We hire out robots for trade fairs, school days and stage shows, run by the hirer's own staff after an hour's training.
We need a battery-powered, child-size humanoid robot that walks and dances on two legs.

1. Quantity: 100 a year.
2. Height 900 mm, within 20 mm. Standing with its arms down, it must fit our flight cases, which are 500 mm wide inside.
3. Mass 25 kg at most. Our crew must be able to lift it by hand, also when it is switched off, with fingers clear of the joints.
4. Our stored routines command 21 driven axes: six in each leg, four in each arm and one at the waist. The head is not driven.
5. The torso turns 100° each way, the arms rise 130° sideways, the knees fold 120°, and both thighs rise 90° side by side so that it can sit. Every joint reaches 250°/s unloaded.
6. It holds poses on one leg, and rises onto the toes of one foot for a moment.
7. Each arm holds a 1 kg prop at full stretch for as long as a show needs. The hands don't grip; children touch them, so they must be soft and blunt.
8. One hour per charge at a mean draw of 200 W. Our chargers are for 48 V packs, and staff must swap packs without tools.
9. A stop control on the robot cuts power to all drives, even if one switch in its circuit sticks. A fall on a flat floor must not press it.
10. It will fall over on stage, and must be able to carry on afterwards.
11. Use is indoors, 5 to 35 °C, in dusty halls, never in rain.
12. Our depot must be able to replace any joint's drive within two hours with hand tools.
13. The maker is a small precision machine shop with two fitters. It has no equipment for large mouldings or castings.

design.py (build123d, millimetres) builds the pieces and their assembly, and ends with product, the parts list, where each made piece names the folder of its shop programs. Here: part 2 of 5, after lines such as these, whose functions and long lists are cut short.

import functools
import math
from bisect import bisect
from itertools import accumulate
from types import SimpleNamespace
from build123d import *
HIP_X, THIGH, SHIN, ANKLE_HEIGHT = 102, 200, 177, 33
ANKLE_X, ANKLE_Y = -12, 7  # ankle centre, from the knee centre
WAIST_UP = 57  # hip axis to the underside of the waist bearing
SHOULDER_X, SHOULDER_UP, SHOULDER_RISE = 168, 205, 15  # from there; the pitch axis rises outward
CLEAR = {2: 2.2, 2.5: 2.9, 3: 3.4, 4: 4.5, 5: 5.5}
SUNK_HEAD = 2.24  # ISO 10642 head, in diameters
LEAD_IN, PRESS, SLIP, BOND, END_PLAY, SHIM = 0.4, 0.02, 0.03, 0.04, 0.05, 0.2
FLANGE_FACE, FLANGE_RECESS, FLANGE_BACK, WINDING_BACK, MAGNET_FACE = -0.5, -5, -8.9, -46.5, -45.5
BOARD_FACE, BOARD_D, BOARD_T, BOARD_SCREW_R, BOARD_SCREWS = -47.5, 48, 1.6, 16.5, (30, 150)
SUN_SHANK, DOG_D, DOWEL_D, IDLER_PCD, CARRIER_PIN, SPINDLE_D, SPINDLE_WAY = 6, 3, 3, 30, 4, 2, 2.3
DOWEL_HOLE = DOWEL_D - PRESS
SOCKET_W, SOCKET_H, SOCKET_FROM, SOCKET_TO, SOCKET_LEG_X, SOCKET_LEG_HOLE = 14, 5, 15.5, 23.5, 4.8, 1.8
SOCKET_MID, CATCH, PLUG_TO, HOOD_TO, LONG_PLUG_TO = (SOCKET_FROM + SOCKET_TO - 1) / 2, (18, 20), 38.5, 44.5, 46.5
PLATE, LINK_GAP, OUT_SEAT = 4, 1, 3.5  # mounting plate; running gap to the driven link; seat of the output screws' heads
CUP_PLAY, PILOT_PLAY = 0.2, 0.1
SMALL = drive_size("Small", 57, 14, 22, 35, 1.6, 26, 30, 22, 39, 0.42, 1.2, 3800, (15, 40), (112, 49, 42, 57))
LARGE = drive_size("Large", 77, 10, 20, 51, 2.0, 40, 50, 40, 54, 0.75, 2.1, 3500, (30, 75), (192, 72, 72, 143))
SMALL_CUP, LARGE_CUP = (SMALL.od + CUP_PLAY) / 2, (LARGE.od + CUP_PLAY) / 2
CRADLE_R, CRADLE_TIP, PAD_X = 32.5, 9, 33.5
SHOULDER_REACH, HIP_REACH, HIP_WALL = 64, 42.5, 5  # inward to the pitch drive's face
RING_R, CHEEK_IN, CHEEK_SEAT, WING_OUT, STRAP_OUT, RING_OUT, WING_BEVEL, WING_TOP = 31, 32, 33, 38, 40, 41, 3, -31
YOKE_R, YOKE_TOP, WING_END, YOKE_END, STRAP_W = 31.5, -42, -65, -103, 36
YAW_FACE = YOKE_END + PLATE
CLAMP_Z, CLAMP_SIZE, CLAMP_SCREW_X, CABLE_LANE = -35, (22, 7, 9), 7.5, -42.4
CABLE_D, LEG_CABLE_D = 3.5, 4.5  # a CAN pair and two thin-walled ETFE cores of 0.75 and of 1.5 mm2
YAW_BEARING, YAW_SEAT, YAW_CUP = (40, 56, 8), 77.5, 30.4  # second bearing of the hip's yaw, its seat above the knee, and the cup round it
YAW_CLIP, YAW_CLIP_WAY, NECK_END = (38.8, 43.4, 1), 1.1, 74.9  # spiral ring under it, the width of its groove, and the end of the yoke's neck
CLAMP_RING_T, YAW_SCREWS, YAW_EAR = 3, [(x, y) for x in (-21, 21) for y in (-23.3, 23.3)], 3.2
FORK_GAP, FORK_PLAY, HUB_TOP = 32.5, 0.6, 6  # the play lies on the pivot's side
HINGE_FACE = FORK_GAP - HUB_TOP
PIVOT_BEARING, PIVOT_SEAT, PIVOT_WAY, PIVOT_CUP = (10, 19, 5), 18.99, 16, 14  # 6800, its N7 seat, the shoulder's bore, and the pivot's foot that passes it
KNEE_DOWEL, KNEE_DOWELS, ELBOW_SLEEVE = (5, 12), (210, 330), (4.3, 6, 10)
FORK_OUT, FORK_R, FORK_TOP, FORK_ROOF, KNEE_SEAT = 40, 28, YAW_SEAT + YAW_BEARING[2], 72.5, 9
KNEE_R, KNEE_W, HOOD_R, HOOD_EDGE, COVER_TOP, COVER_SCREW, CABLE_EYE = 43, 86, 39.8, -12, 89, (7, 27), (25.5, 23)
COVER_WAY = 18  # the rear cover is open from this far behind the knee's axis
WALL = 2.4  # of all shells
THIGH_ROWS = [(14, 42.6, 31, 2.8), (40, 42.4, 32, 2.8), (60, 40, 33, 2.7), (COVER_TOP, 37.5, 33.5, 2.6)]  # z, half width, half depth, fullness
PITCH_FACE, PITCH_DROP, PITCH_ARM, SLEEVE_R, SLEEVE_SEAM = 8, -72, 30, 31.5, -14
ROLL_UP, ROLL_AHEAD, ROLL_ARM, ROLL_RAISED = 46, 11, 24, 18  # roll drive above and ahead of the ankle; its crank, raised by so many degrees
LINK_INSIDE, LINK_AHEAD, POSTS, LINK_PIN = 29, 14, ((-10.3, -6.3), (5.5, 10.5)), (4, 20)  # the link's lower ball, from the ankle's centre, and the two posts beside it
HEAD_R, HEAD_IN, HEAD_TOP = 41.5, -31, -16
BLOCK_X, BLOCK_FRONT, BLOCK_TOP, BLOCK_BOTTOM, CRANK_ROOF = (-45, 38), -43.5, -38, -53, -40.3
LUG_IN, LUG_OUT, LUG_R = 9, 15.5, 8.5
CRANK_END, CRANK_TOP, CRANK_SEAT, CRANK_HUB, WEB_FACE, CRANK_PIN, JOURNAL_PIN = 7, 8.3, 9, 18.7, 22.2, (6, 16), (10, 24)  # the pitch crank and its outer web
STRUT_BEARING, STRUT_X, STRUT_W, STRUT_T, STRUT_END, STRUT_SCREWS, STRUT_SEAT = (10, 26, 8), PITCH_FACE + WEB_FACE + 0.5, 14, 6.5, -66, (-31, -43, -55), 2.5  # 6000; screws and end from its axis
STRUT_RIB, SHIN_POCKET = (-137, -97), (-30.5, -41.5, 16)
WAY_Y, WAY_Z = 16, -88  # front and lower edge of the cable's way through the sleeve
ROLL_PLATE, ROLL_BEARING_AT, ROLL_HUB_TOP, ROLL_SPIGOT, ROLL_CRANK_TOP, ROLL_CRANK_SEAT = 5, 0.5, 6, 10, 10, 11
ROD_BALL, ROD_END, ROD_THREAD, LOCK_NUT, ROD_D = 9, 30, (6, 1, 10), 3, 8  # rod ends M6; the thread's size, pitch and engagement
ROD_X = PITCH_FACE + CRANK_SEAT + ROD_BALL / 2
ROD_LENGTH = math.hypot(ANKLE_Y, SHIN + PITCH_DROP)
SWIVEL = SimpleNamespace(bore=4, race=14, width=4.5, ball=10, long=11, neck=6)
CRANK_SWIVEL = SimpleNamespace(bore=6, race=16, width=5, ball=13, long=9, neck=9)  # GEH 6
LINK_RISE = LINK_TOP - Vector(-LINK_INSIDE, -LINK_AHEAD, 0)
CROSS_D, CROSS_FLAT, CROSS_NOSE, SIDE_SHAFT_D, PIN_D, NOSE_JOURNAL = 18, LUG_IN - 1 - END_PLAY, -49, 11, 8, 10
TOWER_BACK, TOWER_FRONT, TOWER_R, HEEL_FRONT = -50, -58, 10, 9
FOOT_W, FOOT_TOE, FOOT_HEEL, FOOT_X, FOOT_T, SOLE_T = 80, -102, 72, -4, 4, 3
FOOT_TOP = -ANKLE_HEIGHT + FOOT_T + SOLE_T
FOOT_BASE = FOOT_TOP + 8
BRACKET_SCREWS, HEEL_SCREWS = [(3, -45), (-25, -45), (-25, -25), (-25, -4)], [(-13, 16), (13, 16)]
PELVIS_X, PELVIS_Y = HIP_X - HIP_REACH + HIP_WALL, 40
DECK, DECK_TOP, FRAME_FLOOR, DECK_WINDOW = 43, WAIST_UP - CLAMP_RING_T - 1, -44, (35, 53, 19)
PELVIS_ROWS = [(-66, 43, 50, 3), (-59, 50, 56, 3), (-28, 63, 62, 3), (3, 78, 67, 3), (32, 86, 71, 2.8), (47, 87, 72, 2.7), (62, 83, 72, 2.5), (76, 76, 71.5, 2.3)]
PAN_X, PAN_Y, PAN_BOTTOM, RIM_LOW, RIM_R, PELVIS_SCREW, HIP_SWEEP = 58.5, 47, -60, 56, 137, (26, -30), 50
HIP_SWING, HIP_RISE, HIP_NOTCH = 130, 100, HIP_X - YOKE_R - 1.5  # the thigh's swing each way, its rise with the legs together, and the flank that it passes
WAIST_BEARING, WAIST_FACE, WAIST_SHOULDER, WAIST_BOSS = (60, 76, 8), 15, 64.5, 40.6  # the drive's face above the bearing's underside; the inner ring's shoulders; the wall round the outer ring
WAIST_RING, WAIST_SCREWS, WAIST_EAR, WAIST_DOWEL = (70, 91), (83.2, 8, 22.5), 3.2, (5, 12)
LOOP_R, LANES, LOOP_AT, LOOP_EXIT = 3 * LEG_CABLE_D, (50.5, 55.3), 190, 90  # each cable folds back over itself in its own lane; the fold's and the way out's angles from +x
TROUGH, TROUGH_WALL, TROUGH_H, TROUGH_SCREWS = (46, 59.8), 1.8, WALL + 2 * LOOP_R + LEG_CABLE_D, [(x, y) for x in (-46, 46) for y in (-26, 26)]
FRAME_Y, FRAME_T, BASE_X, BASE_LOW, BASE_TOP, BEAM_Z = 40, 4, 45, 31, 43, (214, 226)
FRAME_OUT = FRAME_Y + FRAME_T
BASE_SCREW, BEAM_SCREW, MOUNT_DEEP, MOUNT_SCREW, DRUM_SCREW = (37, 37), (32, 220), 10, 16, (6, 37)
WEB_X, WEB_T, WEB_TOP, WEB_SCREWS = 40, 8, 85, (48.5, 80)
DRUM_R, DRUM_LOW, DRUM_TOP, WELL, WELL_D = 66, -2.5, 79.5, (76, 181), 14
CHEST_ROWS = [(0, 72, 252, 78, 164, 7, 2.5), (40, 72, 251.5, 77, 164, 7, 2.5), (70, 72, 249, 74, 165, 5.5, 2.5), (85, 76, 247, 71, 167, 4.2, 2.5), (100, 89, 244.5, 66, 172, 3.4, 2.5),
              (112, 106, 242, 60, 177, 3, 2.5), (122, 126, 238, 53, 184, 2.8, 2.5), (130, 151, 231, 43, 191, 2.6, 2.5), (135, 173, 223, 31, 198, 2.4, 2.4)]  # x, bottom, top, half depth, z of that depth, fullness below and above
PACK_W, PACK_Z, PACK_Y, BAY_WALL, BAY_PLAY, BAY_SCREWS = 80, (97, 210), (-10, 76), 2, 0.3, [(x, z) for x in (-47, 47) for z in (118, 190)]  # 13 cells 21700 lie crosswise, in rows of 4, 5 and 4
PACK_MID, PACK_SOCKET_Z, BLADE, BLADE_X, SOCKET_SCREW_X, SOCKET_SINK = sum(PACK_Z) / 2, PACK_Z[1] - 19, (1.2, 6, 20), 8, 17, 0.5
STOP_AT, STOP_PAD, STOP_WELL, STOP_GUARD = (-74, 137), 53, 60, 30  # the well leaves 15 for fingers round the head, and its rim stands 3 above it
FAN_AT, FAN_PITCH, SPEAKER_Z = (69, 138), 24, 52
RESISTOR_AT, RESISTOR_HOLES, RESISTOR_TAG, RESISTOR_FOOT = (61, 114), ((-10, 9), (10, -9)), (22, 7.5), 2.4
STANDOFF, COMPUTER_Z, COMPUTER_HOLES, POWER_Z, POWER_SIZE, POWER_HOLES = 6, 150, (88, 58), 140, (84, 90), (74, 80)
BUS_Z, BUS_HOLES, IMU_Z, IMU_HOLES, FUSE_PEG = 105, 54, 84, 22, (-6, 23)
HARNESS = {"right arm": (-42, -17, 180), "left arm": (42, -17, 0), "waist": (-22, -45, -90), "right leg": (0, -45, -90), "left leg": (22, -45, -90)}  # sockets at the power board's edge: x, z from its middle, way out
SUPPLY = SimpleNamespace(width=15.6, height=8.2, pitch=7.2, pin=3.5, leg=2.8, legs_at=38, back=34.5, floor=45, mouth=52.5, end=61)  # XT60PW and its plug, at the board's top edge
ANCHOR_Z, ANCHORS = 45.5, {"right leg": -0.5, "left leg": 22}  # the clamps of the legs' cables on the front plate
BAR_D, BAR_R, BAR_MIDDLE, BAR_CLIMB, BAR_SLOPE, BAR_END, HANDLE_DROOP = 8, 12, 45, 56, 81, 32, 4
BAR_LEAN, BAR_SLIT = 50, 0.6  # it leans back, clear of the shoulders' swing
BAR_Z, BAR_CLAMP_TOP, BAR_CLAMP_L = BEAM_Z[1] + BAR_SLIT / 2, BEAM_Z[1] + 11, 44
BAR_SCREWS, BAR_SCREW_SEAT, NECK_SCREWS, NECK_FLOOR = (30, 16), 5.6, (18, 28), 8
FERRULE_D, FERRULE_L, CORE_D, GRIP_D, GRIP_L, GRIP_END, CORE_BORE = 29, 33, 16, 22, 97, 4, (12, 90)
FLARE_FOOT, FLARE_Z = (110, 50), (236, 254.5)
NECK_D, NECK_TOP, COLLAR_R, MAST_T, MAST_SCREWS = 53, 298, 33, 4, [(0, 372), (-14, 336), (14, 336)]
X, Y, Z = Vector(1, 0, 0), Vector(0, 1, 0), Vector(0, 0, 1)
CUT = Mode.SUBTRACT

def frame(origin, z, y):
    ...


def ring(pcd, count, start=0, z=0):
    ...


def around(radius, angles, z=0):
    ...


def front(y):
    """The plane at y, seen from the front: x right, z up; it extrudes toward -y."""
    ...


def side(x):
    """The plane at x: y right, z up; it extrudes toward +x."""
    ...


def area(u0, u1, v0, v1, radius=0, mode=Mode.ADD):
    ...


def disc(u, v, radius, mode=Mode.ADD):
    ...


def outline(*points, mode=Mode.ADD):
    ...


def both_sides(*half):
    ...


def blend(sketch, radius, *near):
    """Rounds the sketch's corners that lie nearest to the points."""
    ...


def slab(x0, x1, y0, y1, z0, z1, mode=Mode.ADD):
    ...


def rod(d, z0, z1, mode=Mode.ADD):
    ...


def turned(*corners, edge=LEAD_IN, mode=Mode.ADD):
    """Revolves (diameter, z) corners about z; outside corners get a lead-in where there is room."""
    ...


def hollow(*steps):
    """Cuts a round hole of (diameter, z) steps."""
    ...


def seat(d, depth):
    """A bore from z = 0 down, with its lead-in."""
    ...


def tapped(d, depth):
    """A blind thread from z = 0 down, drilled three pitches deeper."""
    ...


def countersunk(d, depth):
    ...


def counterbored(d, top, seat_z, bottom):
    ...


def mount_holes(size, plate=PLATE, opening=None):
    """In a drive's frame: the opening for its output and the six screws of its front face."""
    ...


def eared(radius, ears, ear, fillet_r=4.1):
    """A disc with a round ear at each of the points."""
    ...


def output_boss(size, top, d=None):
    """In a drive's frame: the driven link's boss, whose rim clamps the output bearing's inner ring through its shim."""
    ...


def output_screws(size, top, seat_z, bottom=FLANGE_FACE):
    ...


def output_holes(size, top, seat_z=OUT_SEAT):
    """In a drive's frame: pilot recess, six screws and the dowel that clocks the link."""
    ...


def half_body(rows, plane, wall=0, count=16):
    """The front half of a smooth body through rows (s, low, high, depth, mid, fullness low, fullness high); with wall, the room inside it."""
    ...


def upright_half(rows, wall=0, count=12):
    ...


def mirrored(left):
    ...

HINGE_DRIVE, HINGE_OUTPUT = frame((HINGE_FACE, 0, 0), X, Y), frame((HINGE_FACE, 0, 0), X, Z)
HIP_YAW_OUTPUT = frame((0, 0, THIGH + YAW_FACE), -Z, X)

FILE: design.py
def make_thigh_fork():
    """Under the covers."""
    floor, seat_d = NECK_END - 0.5, YAW_BEARING[1] + BOND
    flank = lambda gap: [(gap + 1, -FORK_R), (gap, 3 - FORK_R), (gap, 24), (FORK_GAP, 39.5), (29.5, 43), (24.5, FORK_ROOF)]
    with BuildPart() as part:
        with BuildSketch(front(YAW_CUP)) as fork:
            outline(*both_sides((FORK_OUT, -FORK_R), (FORK_OUT, 30), (36.2, 39.5), (34, 60), (YAW_CUP, 74), (YAW_CUP, FORK_TOP)))
            outline(*flank(FORK_GAP), *((-x, z) for x, z in flank(FORK_GAP + FORK_PLAY)[::-1]), mode=CUT)
            blend(fork, 6.5, (-24.5, FORK_ROOF), (24.5, FORK_ROOF))
            blend(fork, 5.5, (-FORK_GAP, 39.5), (FORK_GAP, 39.5))
        extrude(amount=2 * YAW_CUP)
        with BuildSketch(side(-FORK_OUT)) as cheek:  # the cup's underside seats the clamp ring's screws, and slopes to clear the folded shin
            Circle(FORK_R)
            outline(*both_sides((16, 0), (16, FORK_ROOF), (YAW_CUP - 3.5, FORK_ROOF), (YAW_CUP, FORK_ROOF + 3.5), (YAW_CUP, FORK_TOP)))
            blend(cheek, 12, (-16, 23), (16, 23))
            blend(cheek, 4.1, (-16, FORK_ROOF), (16, FORK_ROOF))
            area(-7, 7, 46, 64, 6.5, CUT)
        extrude(amount=2 * FORK_OUT, mode=Mode.INTERSECT)
        with BuildSketch(Plane.XY.offset(60)):
            Rectangle(2 * FORK_OUT, 2 * FORK_OUT)
            add(eared(YAW_CUP, YAW_SCREWS, YAW_EAR), mode=CUT)
            outline(*both_sides((23.4, -25.4), (FORK_OUT, -7), (FORK_OUT, 7), (23.4, 25.4)), mode=CUT)
        extrude(amount=FORK_TOP, mode=CUT)
        with Locations((0, 0, FORK_TOP)):
            seat(seat_d, YAW_BEARING[2] + SHIM)
        with Locations(*YAW_SCREWS):
            rod(CLEAR[3], FORK_ROOF, FORK_TOP, CUT)
        rod(YAW_BEARING[1] - 4, floor, FORK_TOP, CUT)
        with Locations(HIP_YAW_OUTPUT):
            output_boss(SMALL, THIGH + YAW_FACE - floor, SMALL.pilot + 4)
            output_holes(SMALL, THIGH + YAW_FACE - FORK_ROOF, THIGH + YAW_FACE - FORK_ROOF)
            rod(SMALL.out_pcd - 10, FLANGE_FACE, THIGH + YAW_FACE - FORK_ROOF, CUT)
        with Locations(HINGE_OUTPUT):
            output_screws(LARGE, FORK_OUT - HINGE_FACE, KNEE_SEAT, HUB_TOP)
            rod(LARGE.out_pcd - 16, HUB_TOP, FORK_OUT - HINGE_FACE, CUT)
            with Locations(*around(LARGE.out_pcd / 2, KNEE_DOWELS)):
                rod(KNEE_DOWEL[0] - PRESS, HUB_TOP, FORK_OUT - HINGE_FACE, CUT)
        with Locations(frame((-FORK_OUT, 0, 0), -X, Z)):
            seat(PIVOT_SEAT, PIVOT_BEARING[2])
            rod(PIVOT_WAY, FORK_GAP - FORK_OUT, 0, CUT)
            with Locations(*around(FORK_R - 9, range(180, 361, 45))):
                rod(9, FORK_GAP - FORK_OUT, 0, CUT)
        with Locations(*(frame((x * FORK_OUT, y * COVER_SCREW[0], COVER_SCREW[1]), X * x, Z) for x in (-1, 1) for y in (-1, 1))):
            rod(3, FORK_GAP - FORK_OUT, 0, CUT)
    return part.part


def make_yaw_clamp_ring():
    """Holds the yaw bearing's outer ring down in the thigh fork."""
    with BuildPart() as part:
        with BuildSketch():
            add(eared(YAW_CUP, YAW_SCREWS, YAW_EAR))
            Circle(YAW_BEARING[1] / 2 - 3, mode=CUT)
            with Locations(*YAW_SCREWS):
                Circle(1.5, mode=CUT)
        extrude(amount=CLAMP_RING_T)
    return part.part


@functools.cache
def thigh_half():
    with BuildPart() as barrel:
        with Locations(frame((0, 0, 0), X, Z)):
            rod(2 * KNEE_R, -KNEE_W / 2, KNEE_W / 2)
        fillet(barrel.edges().filter_by(GeomType.CIRCLE), 2)
        slab(-50, 50, 0, 50, -50, 50, CUT)
    with BuildPart() as room:
        add(upright_half(THIGH_ROWS, WALL))
        slab(-50, 50, -50, 50, COVER_TOP - WALL, COVER_TOP + 1, CUT)
    with BuildPart() as part:
        add(barrel.part)
        add(upright_half(THIGH_ROWS))
        fillet([e for e in part.edges().filter_by(GeomType.BSPLINE) if (e @ 0.5).Y < -1 and (e @ 0.5).Z < KNEE_R], 6)  # the thigh blends into the knee's barrel
        add(room.part, mode=CUT)
        with Locations(frame((0, 0, 0), X, Z)):
            rod(2 * HOOD_R, -FORK_OUT - 0.2, FORK_OUT + 0.2, CUT)
            rod(11, -KNEE_W, KNEE_W, CUT)
        with BuildSketch(Plane.XY.offset(COVER_TOP)):  # the clamp ring closes the top
            add(eared(YAW_CUP + 0.3, YAW_SCREWS, YAW_EAR + 0.3))
            Rectangle(2 * (YAW_SCREWS[-1][0] + YAW_EAR + 0.3), 2 * YAW_SCREWS[-1][1])
        extrude(amount=-WALL, mode=CUT)
        with Locations(*(frame((x * KNEE_W / 2, -COVER_SCREW[0], COVER_SCREW[1]), X * x, Z) for x in (-1, 1))):
            countersunk(3, 4)
    return part.part


def make_front_thigh_cover():
    with BuildPart() as part:
        add(thigh_half())
        slab(-FORK_GAP - 0.3, FORK_GAP + 0.3, -50, 0, -50, HOOD_EDGE, CUT)
    return part.part


def make_rear_thigh_cover():
    """Open where the shin folds in. It is turned half round on the robot."""
    with BuildPart() as window:
        with BuildSketch(Plane.XY.offset(20)):
            outline(*both_sides((0, 0), (50, -22.5), (50, -50)))
        extrude(amount=60)
        with Locations(frame((0, 0, 0), X, Z)):
            rod(2 * KNEE_R + 0.6, -60, 60, CUT)
    with BuildPart() as part:
        add(thigh_half())
        add(window.part, mode=CUT)
        with BuildSketch(front(0)):
            area(-FORK_GAP - 0.3, FORK_GAP + 0.3, -60, 50, 1)
        extrude(amount=50, mode=CUT)
        with BuildSketch(side(-FORK_OUT - 0.2)):  # open behind the fork's cheeks, where the leg's cable rises as the knee folds
            area(-50, -COVER_WAY, 0, KNEE_R)
        extrude(amount=2 * FORK_OUT + 0.4, mode=CUT)
        with BuildSketch(side(-KNEE_W)):  # the leg's cable enters on the inner side; it is pressed in through the slit from behind, with its plugs on
            disc(-CABLE_EYE[0], CABLE_EYE[1], 4.5)
            area(-KNEE_R, -CABLE_EYE[0], CABLE_EYE[1] - LEG_CABLE_D / 2 + 0.2, CABLE_EYE[1] + LEG_CABLE_D / 2 - 0.2)
        extrude(amount=2 * KNEE_W, mode=CUT)
    return part.part


# ================================================================ shin and foot
KNEE_DRIVE = HINGE_DRIVE * Rot(0, 0, -30)  # with the knee folded, its plug points up into the hollow thigh
PITCH_DRIVE, PITCH_OUTPUT = frame((PITCH_FACE, 0, PITCH_DROP), X, Y) * Rot(0, 0, -60), frame((PITCH_FACE, 0, PITCH_DROP), X, -Y)
ANKLE_ROLL_FACE = frame((ANKLE_X, ANKLE_Y - ROLL_AHEAD, ROLL_UP - SHIN), -Y, -X)
ANKLE_ROLL_DRIVE, ANKLE_ROLL_OUTPUT = ANKLE_ROLL_FACE * Rot(0, 0, -120), ANKLE_ROLL_FACE * Rot(0, 0, -ROLL_RAISED)


@functools.cache
def make_left_shin():
    face, roll_z, plate, (foot, head_z) = ANKLE_Y - ROLL_AHEAD - ROLL_PLATE, ROLL_UP - SHIN, PITCH_FACE + PLATE, STRUT_RIB

    def flank(radius):
        """Seen from the side: knee cradle, block, and the sleeve of the ankle pitch drive."""
        with BuildSketch() as view:
            Circle(HEAD_R)
            outline((0, 0), (-HEAD_R, HEAD_TOP), (-60, HEAD_TOP), (-60, -60), (42, -60), mode=Mode.INTERSECT)
            outline((0, 0), (-HEAD_R, HEAD_TOP), (-HEAD_R, BLOCK_TOP), (0, BLOCK_TOP))
            area(BLOCK_FRONT, 0, BLOCK_BOTTOM, BLOCK_TOP)
            disc(0, PITCH_DROP, radius)
            area(face, radius, roll_z, PITCH_DROP)
            blend(view, 6.5, (-26, BLOCK_BOTTOM), (6, -41))
            blend(view, 5, (face, PITCH_DROP - radius))
        return view

    core, stepped = flank(SLEEVE_R), flank(SLEEVE_R - 0.5)  # the sleeve's seam is a low step
    with BuildSketch() as crank_room:
        area(BLOCK_FRONT + 4, 60, -200, CRANK_ROOF, 4.5)
        area(-60, 60, -200, BLOCK_BOTTOM)
    with BuildSketch() as head:
        add(core.sketch)
        add(crank_room.sketch, mode=CUT)
    with BuildPart() as part:
        extrude(side(HEAD_IN) * stepped.sketch, SLEEVE_SEAM - HEAD_IN, dir=X)
        extrude(side(SLEEVE_SEAM) * core.sketch, plate - SLEEVE_SEAM, dir=X)
        extrude(side(plate) * head.sketch, HINGE_FACE + PLATE - plate, dir=X)
        for profile, start, end in ((core, BLOCK_X[0], HEAD_IN), (head, HINGE_FACE + PLATE, BLOCK_X[1])):
            with BuildSketch(side(start)):
                add(profile.sketch)
                area(-60, -24, BLOCK_BOTTOM, 1 - KNEE_R, mode=Mode.INTERSECT)
            extrude(amount=end - start)
        with BuildSketch(side(HINGE_FACE)) as knee_plate:
            Circle(LARGE_CUP)
            add(head.sketch)
            blend(knee_plate, 2, (-35, HEAD_TOP), (22, -31.6))
        extrude(amount=PLATE)
        with BuildSketch(front(SLEEVE_R)) as cup:  # the cup of the ankle roll drive
            disc(ANKLE_X, roll_z, SLEEVE_R)
            area(HEAD_IN, plate, roll_z, roll_z + SLEEVE_R)
            blend(cup, 6.5, (HEAD_IN, roll_z + 24), (plate, roll_z + 20))
        extrude(amount=SLEEVE_R - face)
        with BuildSketch(front(face + ROLL_PLATE)) as shield:  # its front plate, with the guard behind the pitch rod
            disc(ANKLE_X, roll_z, SLEEVE_R)
            outline((-47, -101.5), (0, -101.5), (0, head_z), (STRUT_X, head_z), (STRUT_X, foot - 2), (24, -149), (24, -163), (14, -163), (8, -153), (-33.5, -154), (-47, -133))
            blend(shield, 6.5, (24, -149), (-47, -133))
            blend(shield, 3.5, (8.5, -154), (24, -163))
        extrude(amount=ROLL_PLATE)
        with BuildSketch(front(STRUT_W / 2)) as rib:  # carries the pitch crank's strut
            disc(ANKLE_X, roll_z, SLEEVE_R)
            area(0, STRUT_X, foot, head_z)
            blend(rib, 6.5, (19, foot))
        extrude(amount=STRUT_W / 2 - face)
        with Locations(*((STRUT_X, 0, PITCH_DROP + z) for z in STRUT_SCREWS)), Locations(frame((0, 0, 0), X, Z)):
            tapped(4, 8.6)
        with BuildSketch(front(ANKLE_Y + LUG_R)) as lugs:
            disc(ANKLE_X, roll_z, SLEEVE_R)
            area(ANKLE_X - LUG_OUT, ANKLE_X + LUG_OUT, -SHIN, roll_z)
            blend(lugs, 4.5, (ANKLE_X - LUG_OUT, roll_z - 27), (ANKLE_X + LUG_OUT, roll_z - 27))
        extrude(amount=2 * LUG_R)
        with Locations(frame((ANKLE_X, ANKLE_Y, -SHIN), X, Z)):
            rod(2 * LUG_R, -LUG_OUT, LUG_OUT)
            rod(PIN_D + 2, -LUG_OUT, LUG_OUT, CUT)
        with BuildSketch(front(SLEEVE_R)):
            area(ANKLE_X - LUG_IN, ANKLE_X + LUG_IN, -SHIN - 20, -SHIN + 20.5, 3.5)
        extrude(amount=SLEEVE_R - face, mode=CUT)
        with Locations(frame((0, *SHIN_POCKET[:2]), X, Z)):  # hollows the block from the inner side
            rod(SHIN_POCKET[2], BLOCK_X[0], PITCH_FACE, CUT)
        slab(HEAD_IN, SLEEVE_SEAM, WAY_Y, HEAD_R, WAY_Z, 0, CUT)  # the cable's way under the thigh with the knee folded
        for size, place, thick, opening in ((LARGE, KNEE_DRIVE, PLATE, None), (SMALL, PITCH_DRIVE, PLATE, SMALL.pilot + 5), (SMALL, ANKLE_ROLL_DRIVE, ROLL_PLATE, SMALL.race + BOND)):
            with Locations(place):
                rod(size.od + CUP_PLAY, -80, 0, CUT)
                mount_holes(size, thick, opening)
    return part.part


def make_right_shin(): return mirrored(make_left_shin())


def crank_outline(arm, hub_r, root, end):
    """In its drive's frame; the arm points along +y, and its flanks are tangents to circles at root and end."""
    flank = X.rotate(Axis.Z, math.degrees(math.asin((root - end) / arm)))
    with BuildSketch() as lever:
        outline(*both_sides((root * flank.X, root * flank.Y), (end * flank.X, arm + end * flank.Y)))
        disc(0, arm, end)
        Circle(hub_r)
        if root < hub_r:
            blend(lever, 5.5, (-end, hub_r - 1), (end, hub_r - 1))
    return lever.sketch


def make_pitch_crank():
    """The hub runs on past the rod to the outer web."""
    base, hub_r = PLATE + LINK_GAP, SMALL.pilot / 2 + 2
    with BuildPart() as part:
        output_boss(SMALL, CRANK_TOP, 2 * hub_r)
        extrude(Pos(0, 0, base) * crank_outline(PITCH_ARM, hub_r, CRANK_END, CRANK_END), CRANK_TOP - base)
        rod(SMALL.out_pcd + 7.5, CRANK_TOP, CRANK_HUB)
        with Locations((0, PITCH_ARM, 0)):
            rod(CRANK_PIN[0] + 3, base, CRANK_SEAT)
            rod(CRANK_PIN[0] - PRESS, base, CRANK_SEAT, CUT)
        output_holes(SMALL, CRANK_HUB, CRANK_HUB)
        rod(JOURNAL_PIN[0] - PRESS, FLANGE_FACE, CRANK_HUB, CUT)
    return part.part


def make_crank_web():
    """Holds the outer end of the pitch crank's pin."""
    with BuildPart() as part:
        extrude(Pos(0, 0, CRANK_HUB) * crank_outline(PITCH_ARM, SMALL.pilot / 2 + 1.5, CRANK_END, CRANK_END), WEB_FACE - CRANK_HUB)
        for y, (d, _) in ((0, JOURNAL_PIN), (PITCH_ARM, CRANK_PIN)):
            with Locations((0, y, 0)):
                rod(d + SLIP, CRANK_HUB, WEB_FACE, CUT)
        with Locations(*ring(SMALL.out_pcd, 6, 0, WEB_FACE)):
            countersunk(4, WEB_FACE - CRANK_HUB)
    return part.part


def make_crank_strut():
    """The shin's outer flank, with the pitch crank's outboard bearing. Its screws are tightened once that bearing has set it in line."""
    _, bore, width = STRUT_BEARING
    with BuildPart() as part:
        with BuildSketch() as strut:
            Circle(bore / 2 + 3)
            area(-STRUT_W / 2, STRUT_W / 2, STRUT_END, 0)
            blend(strut, 10, (-STRUT_W / 2, -bore / 2), (STRUT_W / 2, -bore / 2))
        extrude(amount=width)
        slab(-bore, bore, STRUT_END, -bore / 2 - 3, STRUT_T, width, CUT)
        chamfer(part.edges().filter_by(Axis.X).group_by(Axis.Y)[0].sort_by(Axis.Z)[-1], STRUT_T - 1)
        with Locations((0, 0, width)):
            seat(bore - PRESS / 2, width)
        with Locations(*((0, y, 0) for y in STRUT_SCREWS)):
            counterbored(4, STRUT_T, STRUT_SEAT, 0)
    return part.part


def make_roll_hub():
    """The journal of the roll crank's second bearing, which sits in the shin's front plate; its spigot shows in the crank's middle."""
    spigot = ROLL_SPIGOT - SLIP
    with BuildPart() as part:
        output_boss(SMALL, ROLL_BEARING_AT, SMALL.pilot + 4)
        turned((0, FLANGE_FACE - 1), (SMALL.pilot, FLANGE_FACE - 1), (SMALL.pilot, ROLL_HUB_TOP), (spigot, ROLL_HUB_TOP), (spigot, ROLL_CRANK_TOP + 0.5), (0, ROLL_CRANK_TOP + 0.5))
        output_holes(SMALL, ROLL_HUB_TOP, ROLL_HUB_TOP)
    return part.part


def make_roll_crank():
    """Its pin is cut from the solid; the screw in it only keeps the ball on."""
    hub_r, tip = SMALL.pilot / 2 + 1.5, ROLL_CRANK_SEAT + CRANK_SWIVEL.long - 0.1
    with BuildPart() as part:
        extrude(Pos(0, 0, ROLL_HUB_TOP) * crank_outline(ROLL_ARM, hub_r, hub_r, CRANK_END), ROLL_CRANK_TOP - ROLL_HUB_TOP)
        with Locations((0, ROLL_ARM, 0)):
            rod(CRANK_SWIVEL.neck, ROLL_CRANK_TOP, ROLL_CRANK_SEAT)
            turned((0, ROLL_CRANK_TOP), (CRANK_SWIVEL.bore - PRESS, ROLL_CRANK_TOP), (CRANK_SWIVEL.bore - PRESS, tip), (0, tip), edge=0.3)
        with Locations((0, ROLL_ARM, tip)):
            tapped(4, 7)
        rod(ROLL_SPIGOT, ROLL_HUB_TOP, ROLL_CRANK_TOP, CUT)
        with Locations(*ring(SMALL.out_pcd, 6, 0, ROLL_CRANK_TOP)):
            countersunk(4, ROLL_CRANK_TOP - ROLL_HUB_TOP)
    return part.part


def make_pitch_rod():
    d, _, engaged = ROD_THREAD
    body, tip = ROD_LENGTH / 2 - ROD_END - LOCK_NUT - 2.5, ROD_LENGTH / 2 - ROD_END + engaged
    with BuildPart() as part:
        turned((0, tip), (d, tip), (d, body), (ROD_D, body), (ROD_D, -body), (d, -body), (d, -tip), (0, -tip), edge=0.6)
    return part.part


def make_roll_link():
    """Origin at the upper ball; the lower ball lies nearer the ankle's pitch axis, under the shin's front plate."""
    head, eye, half, back, drop = CRANK_SWIVEL.race / 2 + 1.5, SWIVEL.race / 2 + 1.5, SWIVEL.width / 2, -LINK_RISE.Y, math.hypot(LINK_RISE.X, LINK_RISE.Z)
    knee = 10 - drop
    with BuildPart() as part:
        with BuildSketch(front(back + eye)) as face:
            Circle(head)
            outline(*both_sides((head, 0), (4.5, knee + 6), (half, knee), (half, -drop - eye)))
            blend(face, 6, (-half, knee), (half, knee))
        extrude(amount=back + eye + 5)
        with BuildSketch(side(-head)) as flank:
            disc(back, -drop, eye)
            outline((-half, head), (half, head), (half, knee + 1), (back, eye - drop), (back - 6, -6 - drop), (-5, knee - 2), (-5, knee + 14), (-half, -18))
            blend(flank, 6, (half, knee + 1), (-5, knee - 2), (-5, knee + 14), (-half, -18))
        extrude(amount=2 * head, mode=Mode.INTERSECT)
        for place, swivel in ((frame((0, 0, 0), Y, Z), CRANK_SWIVEL), (frame((0, back, -drop), X, Z), SWIVEL)):
            with Locations(place):
                rod(swivel.race - PRESS, -half, half, CUT)
    return part.part


def make_ankle_cross():
    """Its roll axis is z, pointing back; its pitch axis is x."""
    tail, nose = HEEL_FRONT - 1 - END_PLAY, CROSS_NOSE + END_PLAY
    with BuildPart() as part:
        turned((0, HEEL_FRONT + 6.5), (PIN_D - 0.03, HEEL_FRONT + 6.5), (PIN_D - 0.03, tail), (CROSS_D, tail), (CROSS_D, -8), (14, -10), (14, -21), (CROSS_D, -23), (CROSS_D, nose),
               (NOSE_JOURNAL - 0.03, nose), (NOSE_JOURNAL - 0.03, TOWER_FRONT + 0.5), (0, TOWER_FRONT + 0.5))
        for way in (-1, 1):
            slab(way * CROSS_FLAT, way * CROSS_D, -CROSS_D, CROSS_D, -12, 12, CUT)
        slab(7, CROSS_D, -CROSS_D, CROSS_D, -PITCH_ARM - 8, -PITCH_ARM + 10, CUT)  # the side shaft's shoulder stops here
        with Locations(frame((0, 0, 0), X, Z)):
            rod(PIN_D - PRESS, -CROSS_D, CROSS_D, CUT)
        with Locations(frame((0, 0, -PITCH_ARM), X, Z)):
            rod(SIDE_SHAFT_D, -CROSS_D, CROSS_D, CUT)
    return part.part


def make_side_shaft():
    """The lower rod end sits on its journal; the screw in it only keeps the ball on."""
    shoulder, fit, journal = ROD_X - ROD_BALL / 2 - ANKLE_X, SIDE_SHAFT_D + 0.03, CRANK_PIN[0] - PRESS
    tip = shoulder + ROD_BALL - 0.1
    with BuildPart() as part:
        turned((0, -13), (fit, -13), (fit, 7), (12.5, 7), (12.5, shoulder - 3), (9, shoulder - 0.5), (9, shoulder), (journal, shoulder), (journal, tip), (0, tip), edge=0.3)
        with Locations((0, 0, tip)):
            tapped(4, 7)
    return part.part


@functools.cache
def make_left_foot_bracket():
    lug, posts = (-33, -18), [(start - LINK_INSIDE, end - LINK_INSIDE) for start, end in POSTS]
    with BuildPart() as part:
        with BuildSketch(front(TOWER_BACK)) as wall:
            Circle(TOWER_R)
            area(-TOWER_R, TOWER_R, FOOT_TOP, 0)
            area(lug[0], 0, FOOT_TOP, -9)
            area(*lug, FOOT_TOP, 0)  # guards the roll link
            disc(sum(lug) / 2, 0, (lug[1] - lug[0]) / 2)
            blend(wall, 2, (-TOWER_R, -9), (lug[1], -9))
        extrude(amount=TOWER_BACK - TOWER_FRONT)
        slab(lug[0], -TOWER_R, TOWER_FRONT, TOWER_FRONT + 1, FOOT_TOP, TOWER_R, CUT)  # the tower stands proud of the lug
        with BuildSketch(Plane.XY.offset(FOOT_TOP)) as base:
            area(lug[0], TOWER_R, TOWER_BACK, -39)
            area(lug[0], posts[1][1], TOWER_BACK, 2)
            area(posts[0][0], posts[1][1], -LINK_AHEAD - 5.5, -LINK_AHEAD + 5.5)
            blend(base, 6, (posts[1][1], -39))
            blend(base, 5.5, (lug[0], -LINK_AHEAD - 5.5), (lug[0], -LINK_AHEAD + 5.5))
        extrude(amount=FOOT_BASE - FOOT_TOP)
        for start, end in posts:  # they hold both ends of the pin in the roll link's lower ball
            with BuildSketch(side(start)):
                disc(-LINK_AHEAD, 0, 4)
                outline(*((y - LINK_AHEAD, z) for y, z in both_sides((4, 0), (5.5, FOOT_BASE + 6), (5.5, FOOT_BASE))))
                disc(-LINK_AHEAD, 0, (LINK_PIN[0] - PRESS) / 2, CUT)
            extrude(amount=end - start)
        with Locations(frame((0, TOWER_BACK, 0), Y, Z)):
            seat(NOSE_JOURNAL + 2, TOWER_BACK - TOWER_FRONT)
        with Locations(*BRACKET_SCREWS):
            rod(4, FOOT_TOP, FOOT_BASE, CUT)
    return part.part


def make_right_foot_bracket(): return mirrored(make_left_foot_bracket())


def make_heel_block():
    with BuildPart() as part:
        with BuildSketch(front(HEEL_FRONT + 6.5)) as post:  # its stem is narrow, to roll between the shin's lugs
            Circle(7.5)
            area(-5, 5, FOOT_BASE, 0)
            blend(post, 5.5, (-5, -5.6), (5, -5.6))
        extrude(amount=6.5)
        with BuildSketch(Plane.XY.offset(FOOT_TOP)):
            area(-19, 19, HEEL_FRONT, 22)
        extrude(amount=FOOT_BASE - FOOT_TOP)
        with Locations(frame((0, HEEL_FRONT, 0), -Y, Z)):
            seat(PIN_D + 2, 6.5)
        with Locations(*HEEL_SCREWS):
            rod(4, FOOT_TOP, FOOT_BASE, CUT)
    return part.part


@functools.cache
def make_left_foot_plate():
    with BuildPart() as part:
        with BuildSketch(Plane.XY.offset(FOOT_TOP)):
            area(FOOT_X - FOOT_W / 2, FOOT_X + FOOT_W / 2, FOOT_TOE, FOOT_HEEL, 7)
        extrude(amount=-FOOT_T)
        with Locations(*(frame((x, y, FOOT_TOP - FOOT_T), -Z, Y) for x, y in BRACKET_SCREWS + HEEL_SCREWS)):
            countersunk(4, FOOT_T)
    return part.part


def make_right_foot_plate(): return mirrored(make_left_foot_plate())


def make_sole():
    """The right one is the left one turned over. Its holes let the foot's screws out."""
    with BuildPart() as part:
        with BuildSketch():
            area(FOOT_X - FOOT_W / 2, FOOT_X + FOOT_W / 2, FOOT_TOE, FOOT_HEEL, 7)
            with Locations(*BRACKET_SCREWS, *HEEL_SCREWS):
                Circle(5.25, mode=CUT)
        extrude(amount=SOLE_T / 2, both=True)
    return part.part


# ================================================================ pelvis
HIP_DRIVE = frame((HIP_X - HIP_REACH, 0, 0), X, Y)
WAIST_OUTPUT = frame((0, 0, WAIST_UP + WAIST_FACE), -Z, Y)

def make_pelvis_frame():
    with BuildPart() as part:
        with BuildSketch(front(PELVIS_Y)):
            outline(*both_sides((PELVIS_X - 6.5, FRAME_FLOOR - 5), (PELVIS_X, -33.5), (PELVIS_X, DECK_TOP - 2), (PELVIS_X - 2, DECK_TOP)))  # drawn in below, where a leg swings inward
            area(HIP_WALL - PELVIS_X, PELVIS_X - HIP_WALL, FRAME_FLOOR, DECK, 5.2, CUT)
        extrude(amount=2 * PELVIS_Y)
        with BuildSketch(Plane.XY.offset(FRAME_FLOOR)):  # lets a driver reach the waist's output screws
            RectangleRounded(102, 50, 12)
        extrude(amount=-5, mode=CUT)
        with BuildSketch(Plane.XY.offset(DECK_TOP)):
            for way in (-1, 1):
                area(way * DECK_WINDOW[0], way * DECK_WINDOW[1], -DECK_WINDOW[2], DECK_WINDOW[2], 8.5)
        extrude(amount=DECK - DECK_TOP, mode=CUT)
        with Locations(HIP_DRIVE, Rot(0, 0, 180) * HIP_DRIVE):
            mount_holes(LARGE, HIP_WALL)
        rod(WAIST_SHOULDER, DECK_TOP, WAIST_UP)  # carries the waist hub and the bearing's inner ring
        rod(LARGE.out_pcd - 12, DECK, WAIST_UP, CUT)
        with Locations(WAIST_OUTPUT):
            output_screws(LARGE, WAIST_FACE + WAIST_UP - DECK, WAIST_FACE + WAIST_UP - DECK, WAIST_FACE)
            with Locations(*around(LARGE.out_pcd / 2, KNEE_DOWELS)):
                rod(WAIST_DOWEL[0] - PRESS, WAIST_FACE, WAIST_FACE + WAIST_UP - DECK, CUT)
        with Locations(*TROUGH_SCREWS):
            rod(3, DECK, DECK_TOP, CUT)
        with Locations(*((x * PELVIS_SCREW[0], y * PELVIS_SCREW[1], 0) for x in (-1, 1) for y in (-1, 1))):
            rod(4, FRAME_FLOOR - 5, FRAME_FLOOR, CUT)
    return part.part


def make_cable_trough():
    """The legs' cables roll in it as the waist turns. Their lower runs lie on its floor and leave through the slot at the rear, where a tie holds them."""
    inner, outer = TROUGH
    with BuildPart() as part:
        turned((2 * inner, 0), (2 * outer, 0), (2 * outer, TROUGH_H), (2 * (outer - TROUGH_WALL), TROUGH_H), (2 * (outer - TROUGH_WALL), WALL), (2 * (inner + TROUGH_WALL), WALL),
               (2 * (inner + TROUGH_WALL), TROUGH_H), (2 * inner, TROUGH_H), edge=0.5)
        with BuildSketch():
            Circle(outer - TROUGH_WALL)
            Circle(inner + TROUGH_WALL, mode=CUT)
            with Locations(Rot(0, 0, LOOP_EXIT)):
                area(0, outer, -LOOP_R - 2, LEG_CABLE_D, mode=Mode.INTERSECT)
            with Locations(*around(inner + TROUGH_WALL + 1, [LOOP_EXIT - 28]), *around(outer - TROUGH_WALL - 1, [LOOP_EXIT - 28])):
                Rectangle(1.6, 3.2)
        extrude(amount=WALL, mode=CUT)
        with Locations(*((x, y, WALL) for x, y in TROUGH_SCREWS)):
            countersunk(3, WALL)
    return part.part


def pelvis_half(rise=0):
    flank, under = PELVIS_X + 0.8, FRAME_FLOOR - 5

    def pan(wall):
        with BuildPart() as box:
            with BuildSketch(front(20)) as section:
                outline(*both_sides((PAN_X - wall, PAN_BOTTOM + wall), (flank + 1 - wall, -20), (flank + 1 - wall, 30)))
            extrude(amount=20 + PAN_Y - wall)
            low = box.edges().filter_by_position(Axis.Z, PAN_BOTTOM - 1, PAN_BOTTOM + wall + 0.1).filter_by_position(Axis.Y, -PAN_Y - 1, 19)
            fillet(low, 5 - wall)
            slab(-80, 80, 0.5 if wall else 0, 30, -70, 40, CUT)
        return box.part

    with BuildPart() as room:
        add(upright_half(PELVIS_ROWS, WALL))
        slab(-90, 90, -90, 5, -70, PELVIS_ROWS[0][0] + WALL, CUT)
    with BuildPart() as part:
        add(upright_half(PELVIS_ROWS))
        add(pan(0))
        add(room.part, mode=CUT)
        add(pan(WALL), mode=CUT)
        with Locations(*((x * PELVIS_SCREW[0], PELVIS_SCREW[1], 0) for x in (-1, 1))):
            rod(14, PELVIS_ROWS[0][0] + 1, under)
            hollow((9, -70), (9, under - 3), (CLEAR[4], under - 3), (CLEAR[4], under))
        slab(-flank - 5, flank + 5, -PELVIS_Y - 0.5, 1, under - 0.01, 32, CUT)  # the frame's side walls close the flanks
        with BuildSketch(side(-flank)):  # the hips' sweep
            Circle(HIP_SWEEP)
            area(-60, 60, -60, -10, mode=CUT)
        extrude(amount=2 * flank, mode=CUT)
        for way in (-1, 1):
            slab(way * flank, way * 100, -90, 1, -70, -10, CUT)
            slab(way * HIP_NOTCH, way * 100, -90, 1, -70, 33, CUT)  # a square notch in the slanting edge, so that the thigh can rise
            with Locations(frame((0, 0, 0), X * way, Z)):
                hollow((2 * HIP_SWEEP, flank), (2 * HIP_SWEEP + 16, 90))
        if rise:
            for x in (HIP_NOTCH, -HIP_NOTCH - YOKE_R):  # what the hips' cheeks sweep as the thighs rise side by side
                with BuildSketch(side(x)), Locations(Rot(0, 0, -rise)):
                    area(-WING_OUT - 1.5, 120, -120, 120)
                extrude(amount=YOKE_R, mode=CUT)
        with Locations(frame((0, 0, RIM_LOW + RIM_R), Y, Z)):
            rod(2 * RIM_R, -90, 1, CUT)
    return part.part


def make_front_pelvis_shell():
    """Its slanting edges are notched higher above the hips, so that the robot sits upright."""
    return pelvis_half(HIP_RISE)


def make_rear_pelvis_shell():
    """It is turned half round on the robot."""
    return pelvis_half()


# ================================================================ torso
WAIST_DRIVE = frame((0, 0, WAIST_FACE), -Z, -X)
SHOULDER = Pos(SHOULDER_X, 0, SHOULDER_UP) * Rot(0, -SHOULDER_RISE, 0)
SHOULDER_DRIVE = SHOULDER * frame((-SHOULDER_REACH, 0, 0), X, -Z)
MOUNT_MID = (PLATE - MOUNT_DEEP) / 2
FRAME_SCREWS = [(way * x, z) for way in (-1, 1) for x, z in (BASE_SCREW, BEAM_SCREW, *((WEB_X, z) for z in WEB_SCREWS), *((p.X, p.Z) for p in ((SHOULDER_DRIVE * Pos(0, v, MOUNT_MID)).position for v in (-MOUNT_SCREW, MOUNT_SCREW))))]


def grid(size, z):
    return [(x * size[0] / 2, z + v * size[1] / 2) for x in (-1, 1) for v in (-1, 1)]


def make_waist_hub():
    """In its drive's frame. The output's screws draw it onto the pelvis frame, with the waist bearing's inner ring between the two."""
    journal, shoulder = WAIST_BEARING[0] - PRESS, WAIST_FACE - WAIST_BEARING[2] - SHIM
    with BuildPart() as part:
        output_boss(LARGE, shoulder, LARGE.pilot + 4)
        turned((0, PLATE + 0.5), (WAIST_SHOULDER, PLATE + 0.5), (WAIST_SHOULDER, shoulder), (journal, shoulder), (journal, WAIST_FACE), (0, WAIST_FACE))
        output_holes(LARGE, WAIST_FACE, WAIST_FACE)
        rod(LARGE.out_pcd - 8, FLANGE_FACE, WAIST_FACE, CUT)
        with Locations(*around(LARGE.out_pcd / 2, KNEE_DOWELS)):  # the dowels centre it on the frame and carry the torque
            rod(WAIST_DOWEL[0] + SLIP, FLANGE_FACE, WAIST_FACE, CUT)
    return part.part


def make_waist_clamp_ring():
    """Holds the waist bearing's outer ring up in the base."""
    with BuildPart() as part:
        turned((WAIST_RING[0], 0), (WAIST_RING[1], 0), (WAIST_RING[1], CLAMP_RING_T), (WAIST_RING[0], CLAMP_RING_T), edge=0)
        with Locations(*ring(*WAIST_SCREWS, CLAMP_RING_T)):
            countersunk(3, CLAMP_RING_T)
    return part.part


def make_waist_base():
    """Round below, where the cable trough surrounds it, and square above for the frame's plates."""
    _, bore, width = WAIST_BEARING
    with BuildPart() as part:
        extrude(eared(WAIST_BOSS, [tuple(p.position)[:2] for p in ring(*WAIST_SCREWS)], WAIST_EAR), BASE_LOW)
        with BuildSketch(Plane.XY.offset(BASE_LOW)):
            RectangleRounded(2 * BASE_X, 2 * FRAME_Y, 2)
        extrude(amount=BASE_TOP - BASE_LOW)
        with Locations((0, 0, BASE_TOP)):
            seat(2 * LARGE_CUP, BASE_TOP - WAIST_FACE)
        with Locations(frame((0, 0, 0), -Z, Y)):
            seat(bore + BOND, width + SHIM)
            with Locations(*ring(*WAIST_SCREWS)):
                tapped(3, 8)
        with Locations(WAIST_DRIVE):
            rod(WAIST_RING[0], PLATE, WAIST_FACE, CUT)
            with Locations(*ring(LARGE.mount_pcd, 6, 30)):  # the drive's screws pass the bearing's shoulder
                rod(6.8, PLATE, WAIST_FACE, CUT)
            mount_holes(LARGE)
        with Locations(*(frame((x * BASE_SCREW[0], y * FRAME_Y, BASE_SCREW[1]), Y * y, Z) for x in (-1, 1) for y in (-1, 1))):
            tapped(4, 8)
        with Locations(*(frame((x * BASE_X, y * DRUM_SCREW[0], DRUM_SCREW[1]), X * x, Z) for x in (-1, 1) for y in (-1, 1))):
            rod(3, -9, 0, CUT)
    return part.part


def make_side_web():
    """Two struts that straddle the waist drive and brace the front and back plates where they are narrow."""
    foot, bar = BASE_TOP + 12, WEB_TOP - 11
    with BuildPart() as part:
        with BuildSketch(side(-WEB_T / 2)) as web:
            outline(*both_sides((15.5, bar + 1), (24, BASE_TOP), (FRAME_Y, BASE_TOP), (FRAME_Y, foot), (29, foot), (24, bar), (FRAME_Y, bar), (FRAME_Y, WEB_TOP)))
            blend(web, 4.5, *((way * y, z) for way in (-1, 1) for y, z in ((15.5, bar + 1), (29, foot), (24, bar))))
        extrude(amount=WEB_T)
        with Locations(*(frame((0, y * FRAME_Y, z), Y * y, Z) for y in (-1, 1) for z in WEB_SCREWS)):
            tapped(4, 8)
    return part.part


def make_shoulder_mount():
    """In its drive's frame."""
    with BuildPart() as part:
        with BuildSketch(Plane.XY.offset(PLATE)) as block:
            Circle(CRADLE_R)
            Rectangle(2 * FRAME_Y, 44)
            blend(block, 8, *((x * 24, y * 22) for x in (-1, 1) for y in (-1, 1)))
            for way in (-1, 1):
                area(way * CRADLE_R, way * 2 * FRAME_Y, 7 - MOUNT_SCREW, MOUNT_SCREW - 7, 6.5, CUT)
        extrude(amount=-PLATE - MOUNT_DEEP)
        with Locations(frame((0, 0, -MOUNT_DEEP), -Z, Y)):
            seat(2 * SMALL_CUP, MOUNT_DEEP)
        mount_holes(SMALL)
        with Locations(*(frame((x * FRAME_Y, y * MOUNT_SCREW, MOUNT_MID), X * x, Z) for x in (-1, 1) for y in (-1, 1))):
            tapped(4, 8)
    return part.part


def make_top_beam():
    low, high = BEAM_Z
    with BuildPart() as part:
        with BuildSketch(Plane.XY.offset(low)):
            RectangleRounded(80, 2 * FRAME_Y, 2)
            with Locations((-29, 0), (29, 0)):
                RectangleRounded(15, 46, 6, mode=CUT)
            with Locations((0, -24.5), (0, 24.5)):
                RectangleRounded(36, 21, 6, mode=CUT)
        extrude(amount=high - low)
        with Locations(*grid(BAR_SCREWS, 0)):
            rod(5, low, high, CUT)
        with Locations(frame((0, 0, BAR_Z), X, Z)):  # the lower half of the handle bar's clamp
            rod(BAR_D, -40, 40, CUT)
        rod(DOWEL_HOLE, low, high, CUT)
        with Locations(*(frame((x * BEAM_SCREW[0], y * FRAME_Y, BEAM_SCREW[1]), Y * y, Z) for x in (-1, 1) for y in (-1, 1))):
            tapped(4, 8)
    return part.part


RESISTOR_SCREWS = [(RESISTOR_AT[0] - x, RESISTOR_AT[1] + z) for x, z in RESISTOR_HOLES]
FRONT_TAPS = {2.5: [(x + way * CLAMP_SCREW_X, ANCHOR_Z) for x in ANCHORS.values() for way in (-1, 1)],
              3: grid(COMPUTER_HOLES, COMPUTER_Z) + grid(POWER_HOLES, POWER_Z) + RESISTOR_SCREWS + [(x * w / 2, z) for w, z in ((BUS_HOLES, BUS_Z), (IMU_HOLES, IMU_Z)) for x in (-1, 1)], 4: [(-WELL[0], WELL[1]), WELL]}
BACK_TAPS = {3: BAY_SCREWS + [(FAN_AT[0] + k * FAN_PITCH / 2, FAN_AT[1] + k * FAN_PITCH / 2) for k in (-1, 1)], 4: FRONT_TAPS[4]}


def frame_plate(windows, taps):
    """Flat, as it is cut; y is the torso's z."""
    with BuildPart() as part:
        with BuildSketch() as plate:
            outline(*both_sides((BASE_X, BASE_LOW + 0.5), (BASE_X, 82), (66, 88), (113, 167), (102, 211), (40, BEAM_Z[1])))
            fillet(plate.vertices(), 5)
            for window in windows:
                area(*window, mode=CUT)
            with Locations(*FRAME_SCREWS):
                Circle(CLEAR[4] / 2, mode=CUT)
            for d, places in taps.items():
                with Locations(*places):
                    Circle(d / 2, mode=CUT)
        extrude(amount=FRAME_T)
    return part.part


def make_front_plate():
    return frame_plate([(-32, 32, 53, 76, 8), (-30, 30, 111, 186, 8), (-20, 20, 194, 216, 6), *((x * u0, x * u1, z0, z1, 6) for x in (-1, 1) for u0, u1, z0, z1 in ((51, 83, 132, 172), (36, 68, 184, 206)))], FRONT_TAPS)


def make_back_plate():
    x, grow = PACK_W / 2 + BAY_PLAY + BAY_WALL + 0.3, BAY_PLAY + BAY_WALL + 0.3
    windows = [(-x, x, PACK_Z[0] - grow, PACK_Z[1] + grow, 3.3), (-31, 31, 66, 84, 8), (FAN_AT[0] - 12, FAN_AT[0] + 12, FAN_AT[1] - 12, FAN_AT[1] + 12, 11.5), (-82, -53, 122, 172, 8),
               (54, 90, 157, 173, 6), (-88, -54, 189, 206, 6), (54, 88, 189, 206, 6)]
    return frame_plate(windows, BACK_TAPS)


def make_front_waist_cover():
    """Half of the waist drum, which comes off without parting the waist."""
    y, z = DRUM_SCREW
    with BuildPart() as part:
        turned((2 * DRUM_R - 2 * WALL, DRUM_LOW), (2 * DRUM_R, DRUM_LOW), (2 * DRUM_R, DRUM_TOP), (2 * DRUM_R - 2 * WALL, DRUM_TOP), edge=0)
        slab(-DRUM_R, DRUM_R, 0, DRUM_R, DRUM_LOW, DRUM_TOP, CUT)
        for way in (-1, 1):
            slab(way * (BASE_X + 0.2), way * (DRUM_R - 1.5), -2 * y, 0, BASE_LOW, BASE_TOP)
            with Locations(frame((0, -y, z), X * way, Z)):
                hollow((7, DRUM_R), (7, BASE_X + 3), (CLEAR[3], BASE_X + 3), (CLEAR[3], BASE_X))
    return part.part


def make_rear_waist_cover():
    """With slots for sound and air. It is turned half round on the robot."""
    with BuildPart() as part:
        add(make_front_waist_cover())
        for x in range(-12, 13, 6):
            slab(x - 1.5, x + 1.5, -DRUM_R, 6 - DRUM_R, SPEAKER_Z - 14, SPEAKER_Z + 14, CUT)
    return part.part


@functools.cache
def chest_half():
    rows = [(-x, *rest) for x, *rest in CHEST_ROWS[:0:-1]] + CHEST_ROWS
    shoulders = [SHOULDER * frame((0, 0, 0), X, Y), Rot(0, 0, 180) * SHOULDER * frame((0, 0, 0), X, Y)]
    with BuildPart() as flare:  # the shell rises to the neck's collar
        with BuildSketch(Plane.XY.offset(FLARE_Z[0])):
            Ellipse(*FLARE_FOOT)
        with BuildSketch(Plane.XY.offset(FLARE_Z[1])):
            Circle(COLLAR_R + 1.5)
        loft()
        slab(-120, 120, 0, 60, *FLARE_Z, CUT)
    with BuildPart() as room:
        add(half_body(rows, Plane.XZ, WALL, 27))
        with Locations(*shoulders):
            hollow((78 + WALL, -PAD_X - 1.5 - WALL), (104 + 2 * WALL, -20), (104 + 2 * WALL, 40))
        for way in (-1, 1):
            slab(way * (CHEST_ROWS[-1][0] - WALL), way * 150, -90, 5, 100, 260, CUT)
            with Locations(frame((way * WELL[0], -FRAME_OUT, WELL[1]), -Y, Z)):
                rod(WELL_D + 2 * WALL, 0, 50, CUT)
    with BuildPart() as part:
        add(half_body(rows, Plane.XZ, 0, 27))
        add(flare.part)
        add(room.part, mode=CUT)
        with Locations(*shoulders):  # a dished socket round each shoulder bracket
            hollow((58, -50), (58, -PAD_X - 1.5), (78, -PAD_X - 1.5), (104, -20), (104, 40))
        with Locations(*(frame((way * WELL[0], -FRAME_OUT, WELL[1]), -Y, Z) for way in (-1, 1))):
            hollow((CLEAR[4], -1), (CLEAR[4], 3), (WELL_D, 3), (WELL_D, 50))
        hollow((2 * DRUM_R + 5, DRUM_TOP - 9), (2 * DRUM_R + 0.6, DRUM_TOP), (2 * DRUM_R + 0.6, DRUM_TOP + 10))
        rod(2 * COLLAR_R + 0.6, 236, 260, CUT)
    return part.part


def make_chest_shell():
    return chest_half()


def make_back_shell():
    """. It is turned half round on the robot."""
    with BuildPart() as part:
        add(chest_half())
        with BuildSketch(front(-50)):
            area(-PACK_W / 2 - 1.2, PACK_W / 2 + 1.2, PACK_Z[0] - 0.6, PACK_Z[1] + 0.6, 3)
            with Locations((-FAN_AT[0], FAN_AT[1])), GridLocations(0, 6, 1, 5):  # vents behind the fan
                SlotOverall(27, 3)
        extrude(amount=40, mode=CUT)
        with BuildSketch(Plane((0, -58, 218), x_dir=X, z_dir=(-Y).rotate(Axis.X, -25))):  # and across the top
            with GridLocations(12, 0, 5, 1):
                Rectangle(4, 12)
        extrude(amount=20, mode=CUT)
        with Locations(frame((-STOP_AT[0], -STOP_PAD, STOP_AT[1]), -Y, Z)):
            rod(STOP_WELL + 2 * WALL, -WALL, STOP_GUARD)  # a guard, so that a fall doesn't land on the stop button
            hollow((STOP_WELL, STOP_GUARD), (STOP_WELL, 0), (16.4, 0), (16.4, -WALL))
        with BuildSketch(Plane.XY.offset(236)):  # for the handle bar and the ear lamps' leads
            area(-46, 46, -36, 10, 4)
        extrude(amount=24, mode=CUT)
    return part.part


def make_battery_bay():
    x, low, high, floor = PACK_W / 2 + BAY_PLAY, PACK_Z[0] - BAY_PLAY, PACK_Z[1] + BAY_PLAY, PACK_Y[0]
    with BuildPart() as part:
        with BuildSketch(front(FRAME_OUT)):
            area(-x - BAY_WALL, x + BAY_WALL, low - BAY_WALL, high + BAY_WALL, 3)
        extrude(amount=FRAME_OUT - floor + 3)
        with BuildSketch(front(FRAME_OUT + 3)):
            area(-52, 52, low - BAY_WALL, high + BAY_WALL, 3)
            with Locations(*BAY_SCREWS):
                Circle(CLEAR[3] / 2, mode=CUT)
        extrude(amount=3)
        with BuildSketch(front(FRAME_OUT + 3)):
            area(-x, x, low, high, 1.5)
        extrude(amount=FRAME_OUT + 3 - floor, mode=CUT)
        slab(-50, 50, 24, 32, PACK_MID - 8, PACK_MID + 8, CUT)  # the pack's latches catch here
        slab(-12.3, 12.3, floor - 3, floor, PACK_SOCKET_Z - 5.3, PACK_SOCKET_Z + 5.3, CUT)  # its socket
        with Locations(*(frame((way * SOCKET_SCREW_X, floor, PACK_SOCKET_Z), Y, Z) for way in (-1, 1))):
            hollow((SUNK_HEAD * 3, 0), (SUNK_HEAD * 3, -SOCKET_SINK), (CLEAR[3], (CLEAR[3] - SUNK_HEAD * 3) / 2 - SOCKET_SINK), (CLEAR[3], -3))
    return part.part


def make_power_board():
    with BuildPart() as board:
        with BuildSketch():
            RectangleRounded(*POWER_SIZE, 3)
            with Locations(*grid(POWER_HOLES, 0)):
                Circle(1.6, mode=CUT)
            disc(*FUSE_PEG, 1.2, CUT)
            for way in (-1, 1):
                disc(way * SUPPLY.pitch / 2, SUPPLY.legs_at, SUPPLY.leg / 2, CUT)
            with Locations(*(Pos(x, z) * Rot(0, 0, way - 90) for x, z, way in HARNESS.values())), Locations(*((x, SOCKET_MID - BOARD_D / 2) for x in (-SOCKET_LEG_X, SOCKET_LEG_X))):
                Circle(SOCKET_LEG_HOLE / 2, mode=CUT)
        extrude(amount=BOARD_T)
    return board.part


def bar_path():
    """The left half of the handle bar's centre line, from its middle."""
    with BuildLine(Plane.XZ) as path:
        middle = Line((0, 0), (BAR_MIDDLE / 2, 0))
        rise = JernArc(middle @ 1, middle % 1, BAR_R, BAR_SLOPE)
        climb = Line(rise @ 1, rise @ 1 + (rise % 1) * BAR_CLIMB)
        crest = JernArc(climb @ 1, climb % 1, BAR_R, -BAR_SLOPE - HANDLE_DROOP)
        Line(crest @ 1, crest @ 1 + (crest % 1) * BAR_END)
    return Wire(path.line.edges())


def bar_tip():
    """The bar's left end, and the way it points."""
    return max(bar_path() @ 0, bar_path() @ 1, key=lambda p: p.X), X.rotate(Axis.Y, HANDLE_DROOP)


def make_handle_bar():
    with BuildPart() as part:
        with BuildSketch(Plane.YZ):
            Circle(BAR_D / 2)
        sweep(path=bar_path())
        mirror(about=Plane.YZ)
        with Locations(Rot(BAR_LEAN, 0, 0)):  # for the dowel that clocks it
            rod(DOWEL_D + 0.1, -BAR_D, BAR_D, CUT)
    return part.part


def make_bar_clamp():
    height = BAR_CLAMP_TOP - BEAM_Z[1]
    with BuildPart() as part:
        with BuildSketch(Plane.XY.offset(BAR_SLIT)):  # the screws draw it down onto the bar
            RectangleRounded(BAR_CLAMP_L, 38, 9)
            with Locations(*grid(NECK_SCREWS, 0)):
                Circle(2, mode=CUT)
        extrude(amount=height - BAR_SLIT)
        with Locations(*grid(BAR_SCREWS, 0)):
            counterbored(5, height, BAR_SCREW_SEAT, 0)
        with Locations(frame((0, 0, BAR_SLIT / 2), X, Z)):
            rod(BAR_D, -30, 30, CUT)
    return part.part


def make_handle():
    """Along z from the ferrule's inner end."""
    end, bore, (hole, deep) = FERRULE_L + GRIP_L - GRIP_END, BAR_D + 0.1, CORE_BORE
    with BuildPart() as part:
        turned((bore, 0), (FERRULE_D, 0), (FERRULE_D, FERRULE_L), (CORE_D, FERRULE_L), (CORE_D, end), (hole, end), (hole, end - deep), (0, end - deep), (0, BAR_END - 1), (bore, BAR_END - 1), edge=0)
        rims = part.edges().filter_by(GeomType.CIRCLE).filter_by(lambda e: abs(e.radius - FERRULE_D / 2) < 0.01).sort_by(Axis.Z)
        fillet(rims[0], 6)
        fillet(part.edges().filter_by(GeomType.CIRCLE).filter_by(lambda e: e.arc_center.Z > FERRULE_L - 1 and e.radius > CORE_D / 2 + 1), 2.5)
        chamfer(part.edges().filter_by(GeomType.CIRCLE).filter_by(lambda e: e.arc_center.Z > end - 1 and e.radius > 7), 1)
    return part.part


def make_grip():
    with BuildPart() as part:
        rod(GRIP_D, 0, GRIP_L)
        fillet(part.edges().sort_by(Axis.Z)[-1], 2.5)
        rod(CORE_D + 0.1, 0, GRIP_L - GRIP_END, CUT)
    return part.part


# ================================================================ head
def make_neck():
    foot, floor, bore = BAR_CLAMP_TOP, BAR_CLAMP_TOP + NECK_FLOOR, NECK_D - 6
    with BuildPart() as part:
        turned((0, foot), (NECK_D, foot), (2 * COLLAR_R, foot + 8), (2 * COLLAR_R, 253), (2 * COLLAR_R - 3, 255), (NECK_D, 256.5), (NECK_D, NECK_TOP), (bore, NECK_TOP), (bore, floor), (0, floor), edge=0)
        with BuildSketch(front(MAST_T / 2)) as mast:  # carries the head's shells
            outline(*both_sides((bore / 2 + 1, foot + 2), (bore / 2 + 1, 326), (8, 380)))
            with Locations(*MAST_SCREWS):
                Circle(CLEAR[3] / 2, mode=CUT)
        extrude(amount=MAST_T)
        with BuildSketch(side(-MAST_T / 2)):  # braces the mast against a knock on the head
            outline(*both_sides((bore / 2 + 1, foot + 2), (bore / 2 + 1, NECK_TOP), (MAST_T, 360)))
        extrude(amount=MAST_T)
        with Locations(*grid(NECK_SCREWS, 0)):
            rod(CLEAR[4], foot, floor, CUT)
    return part.part
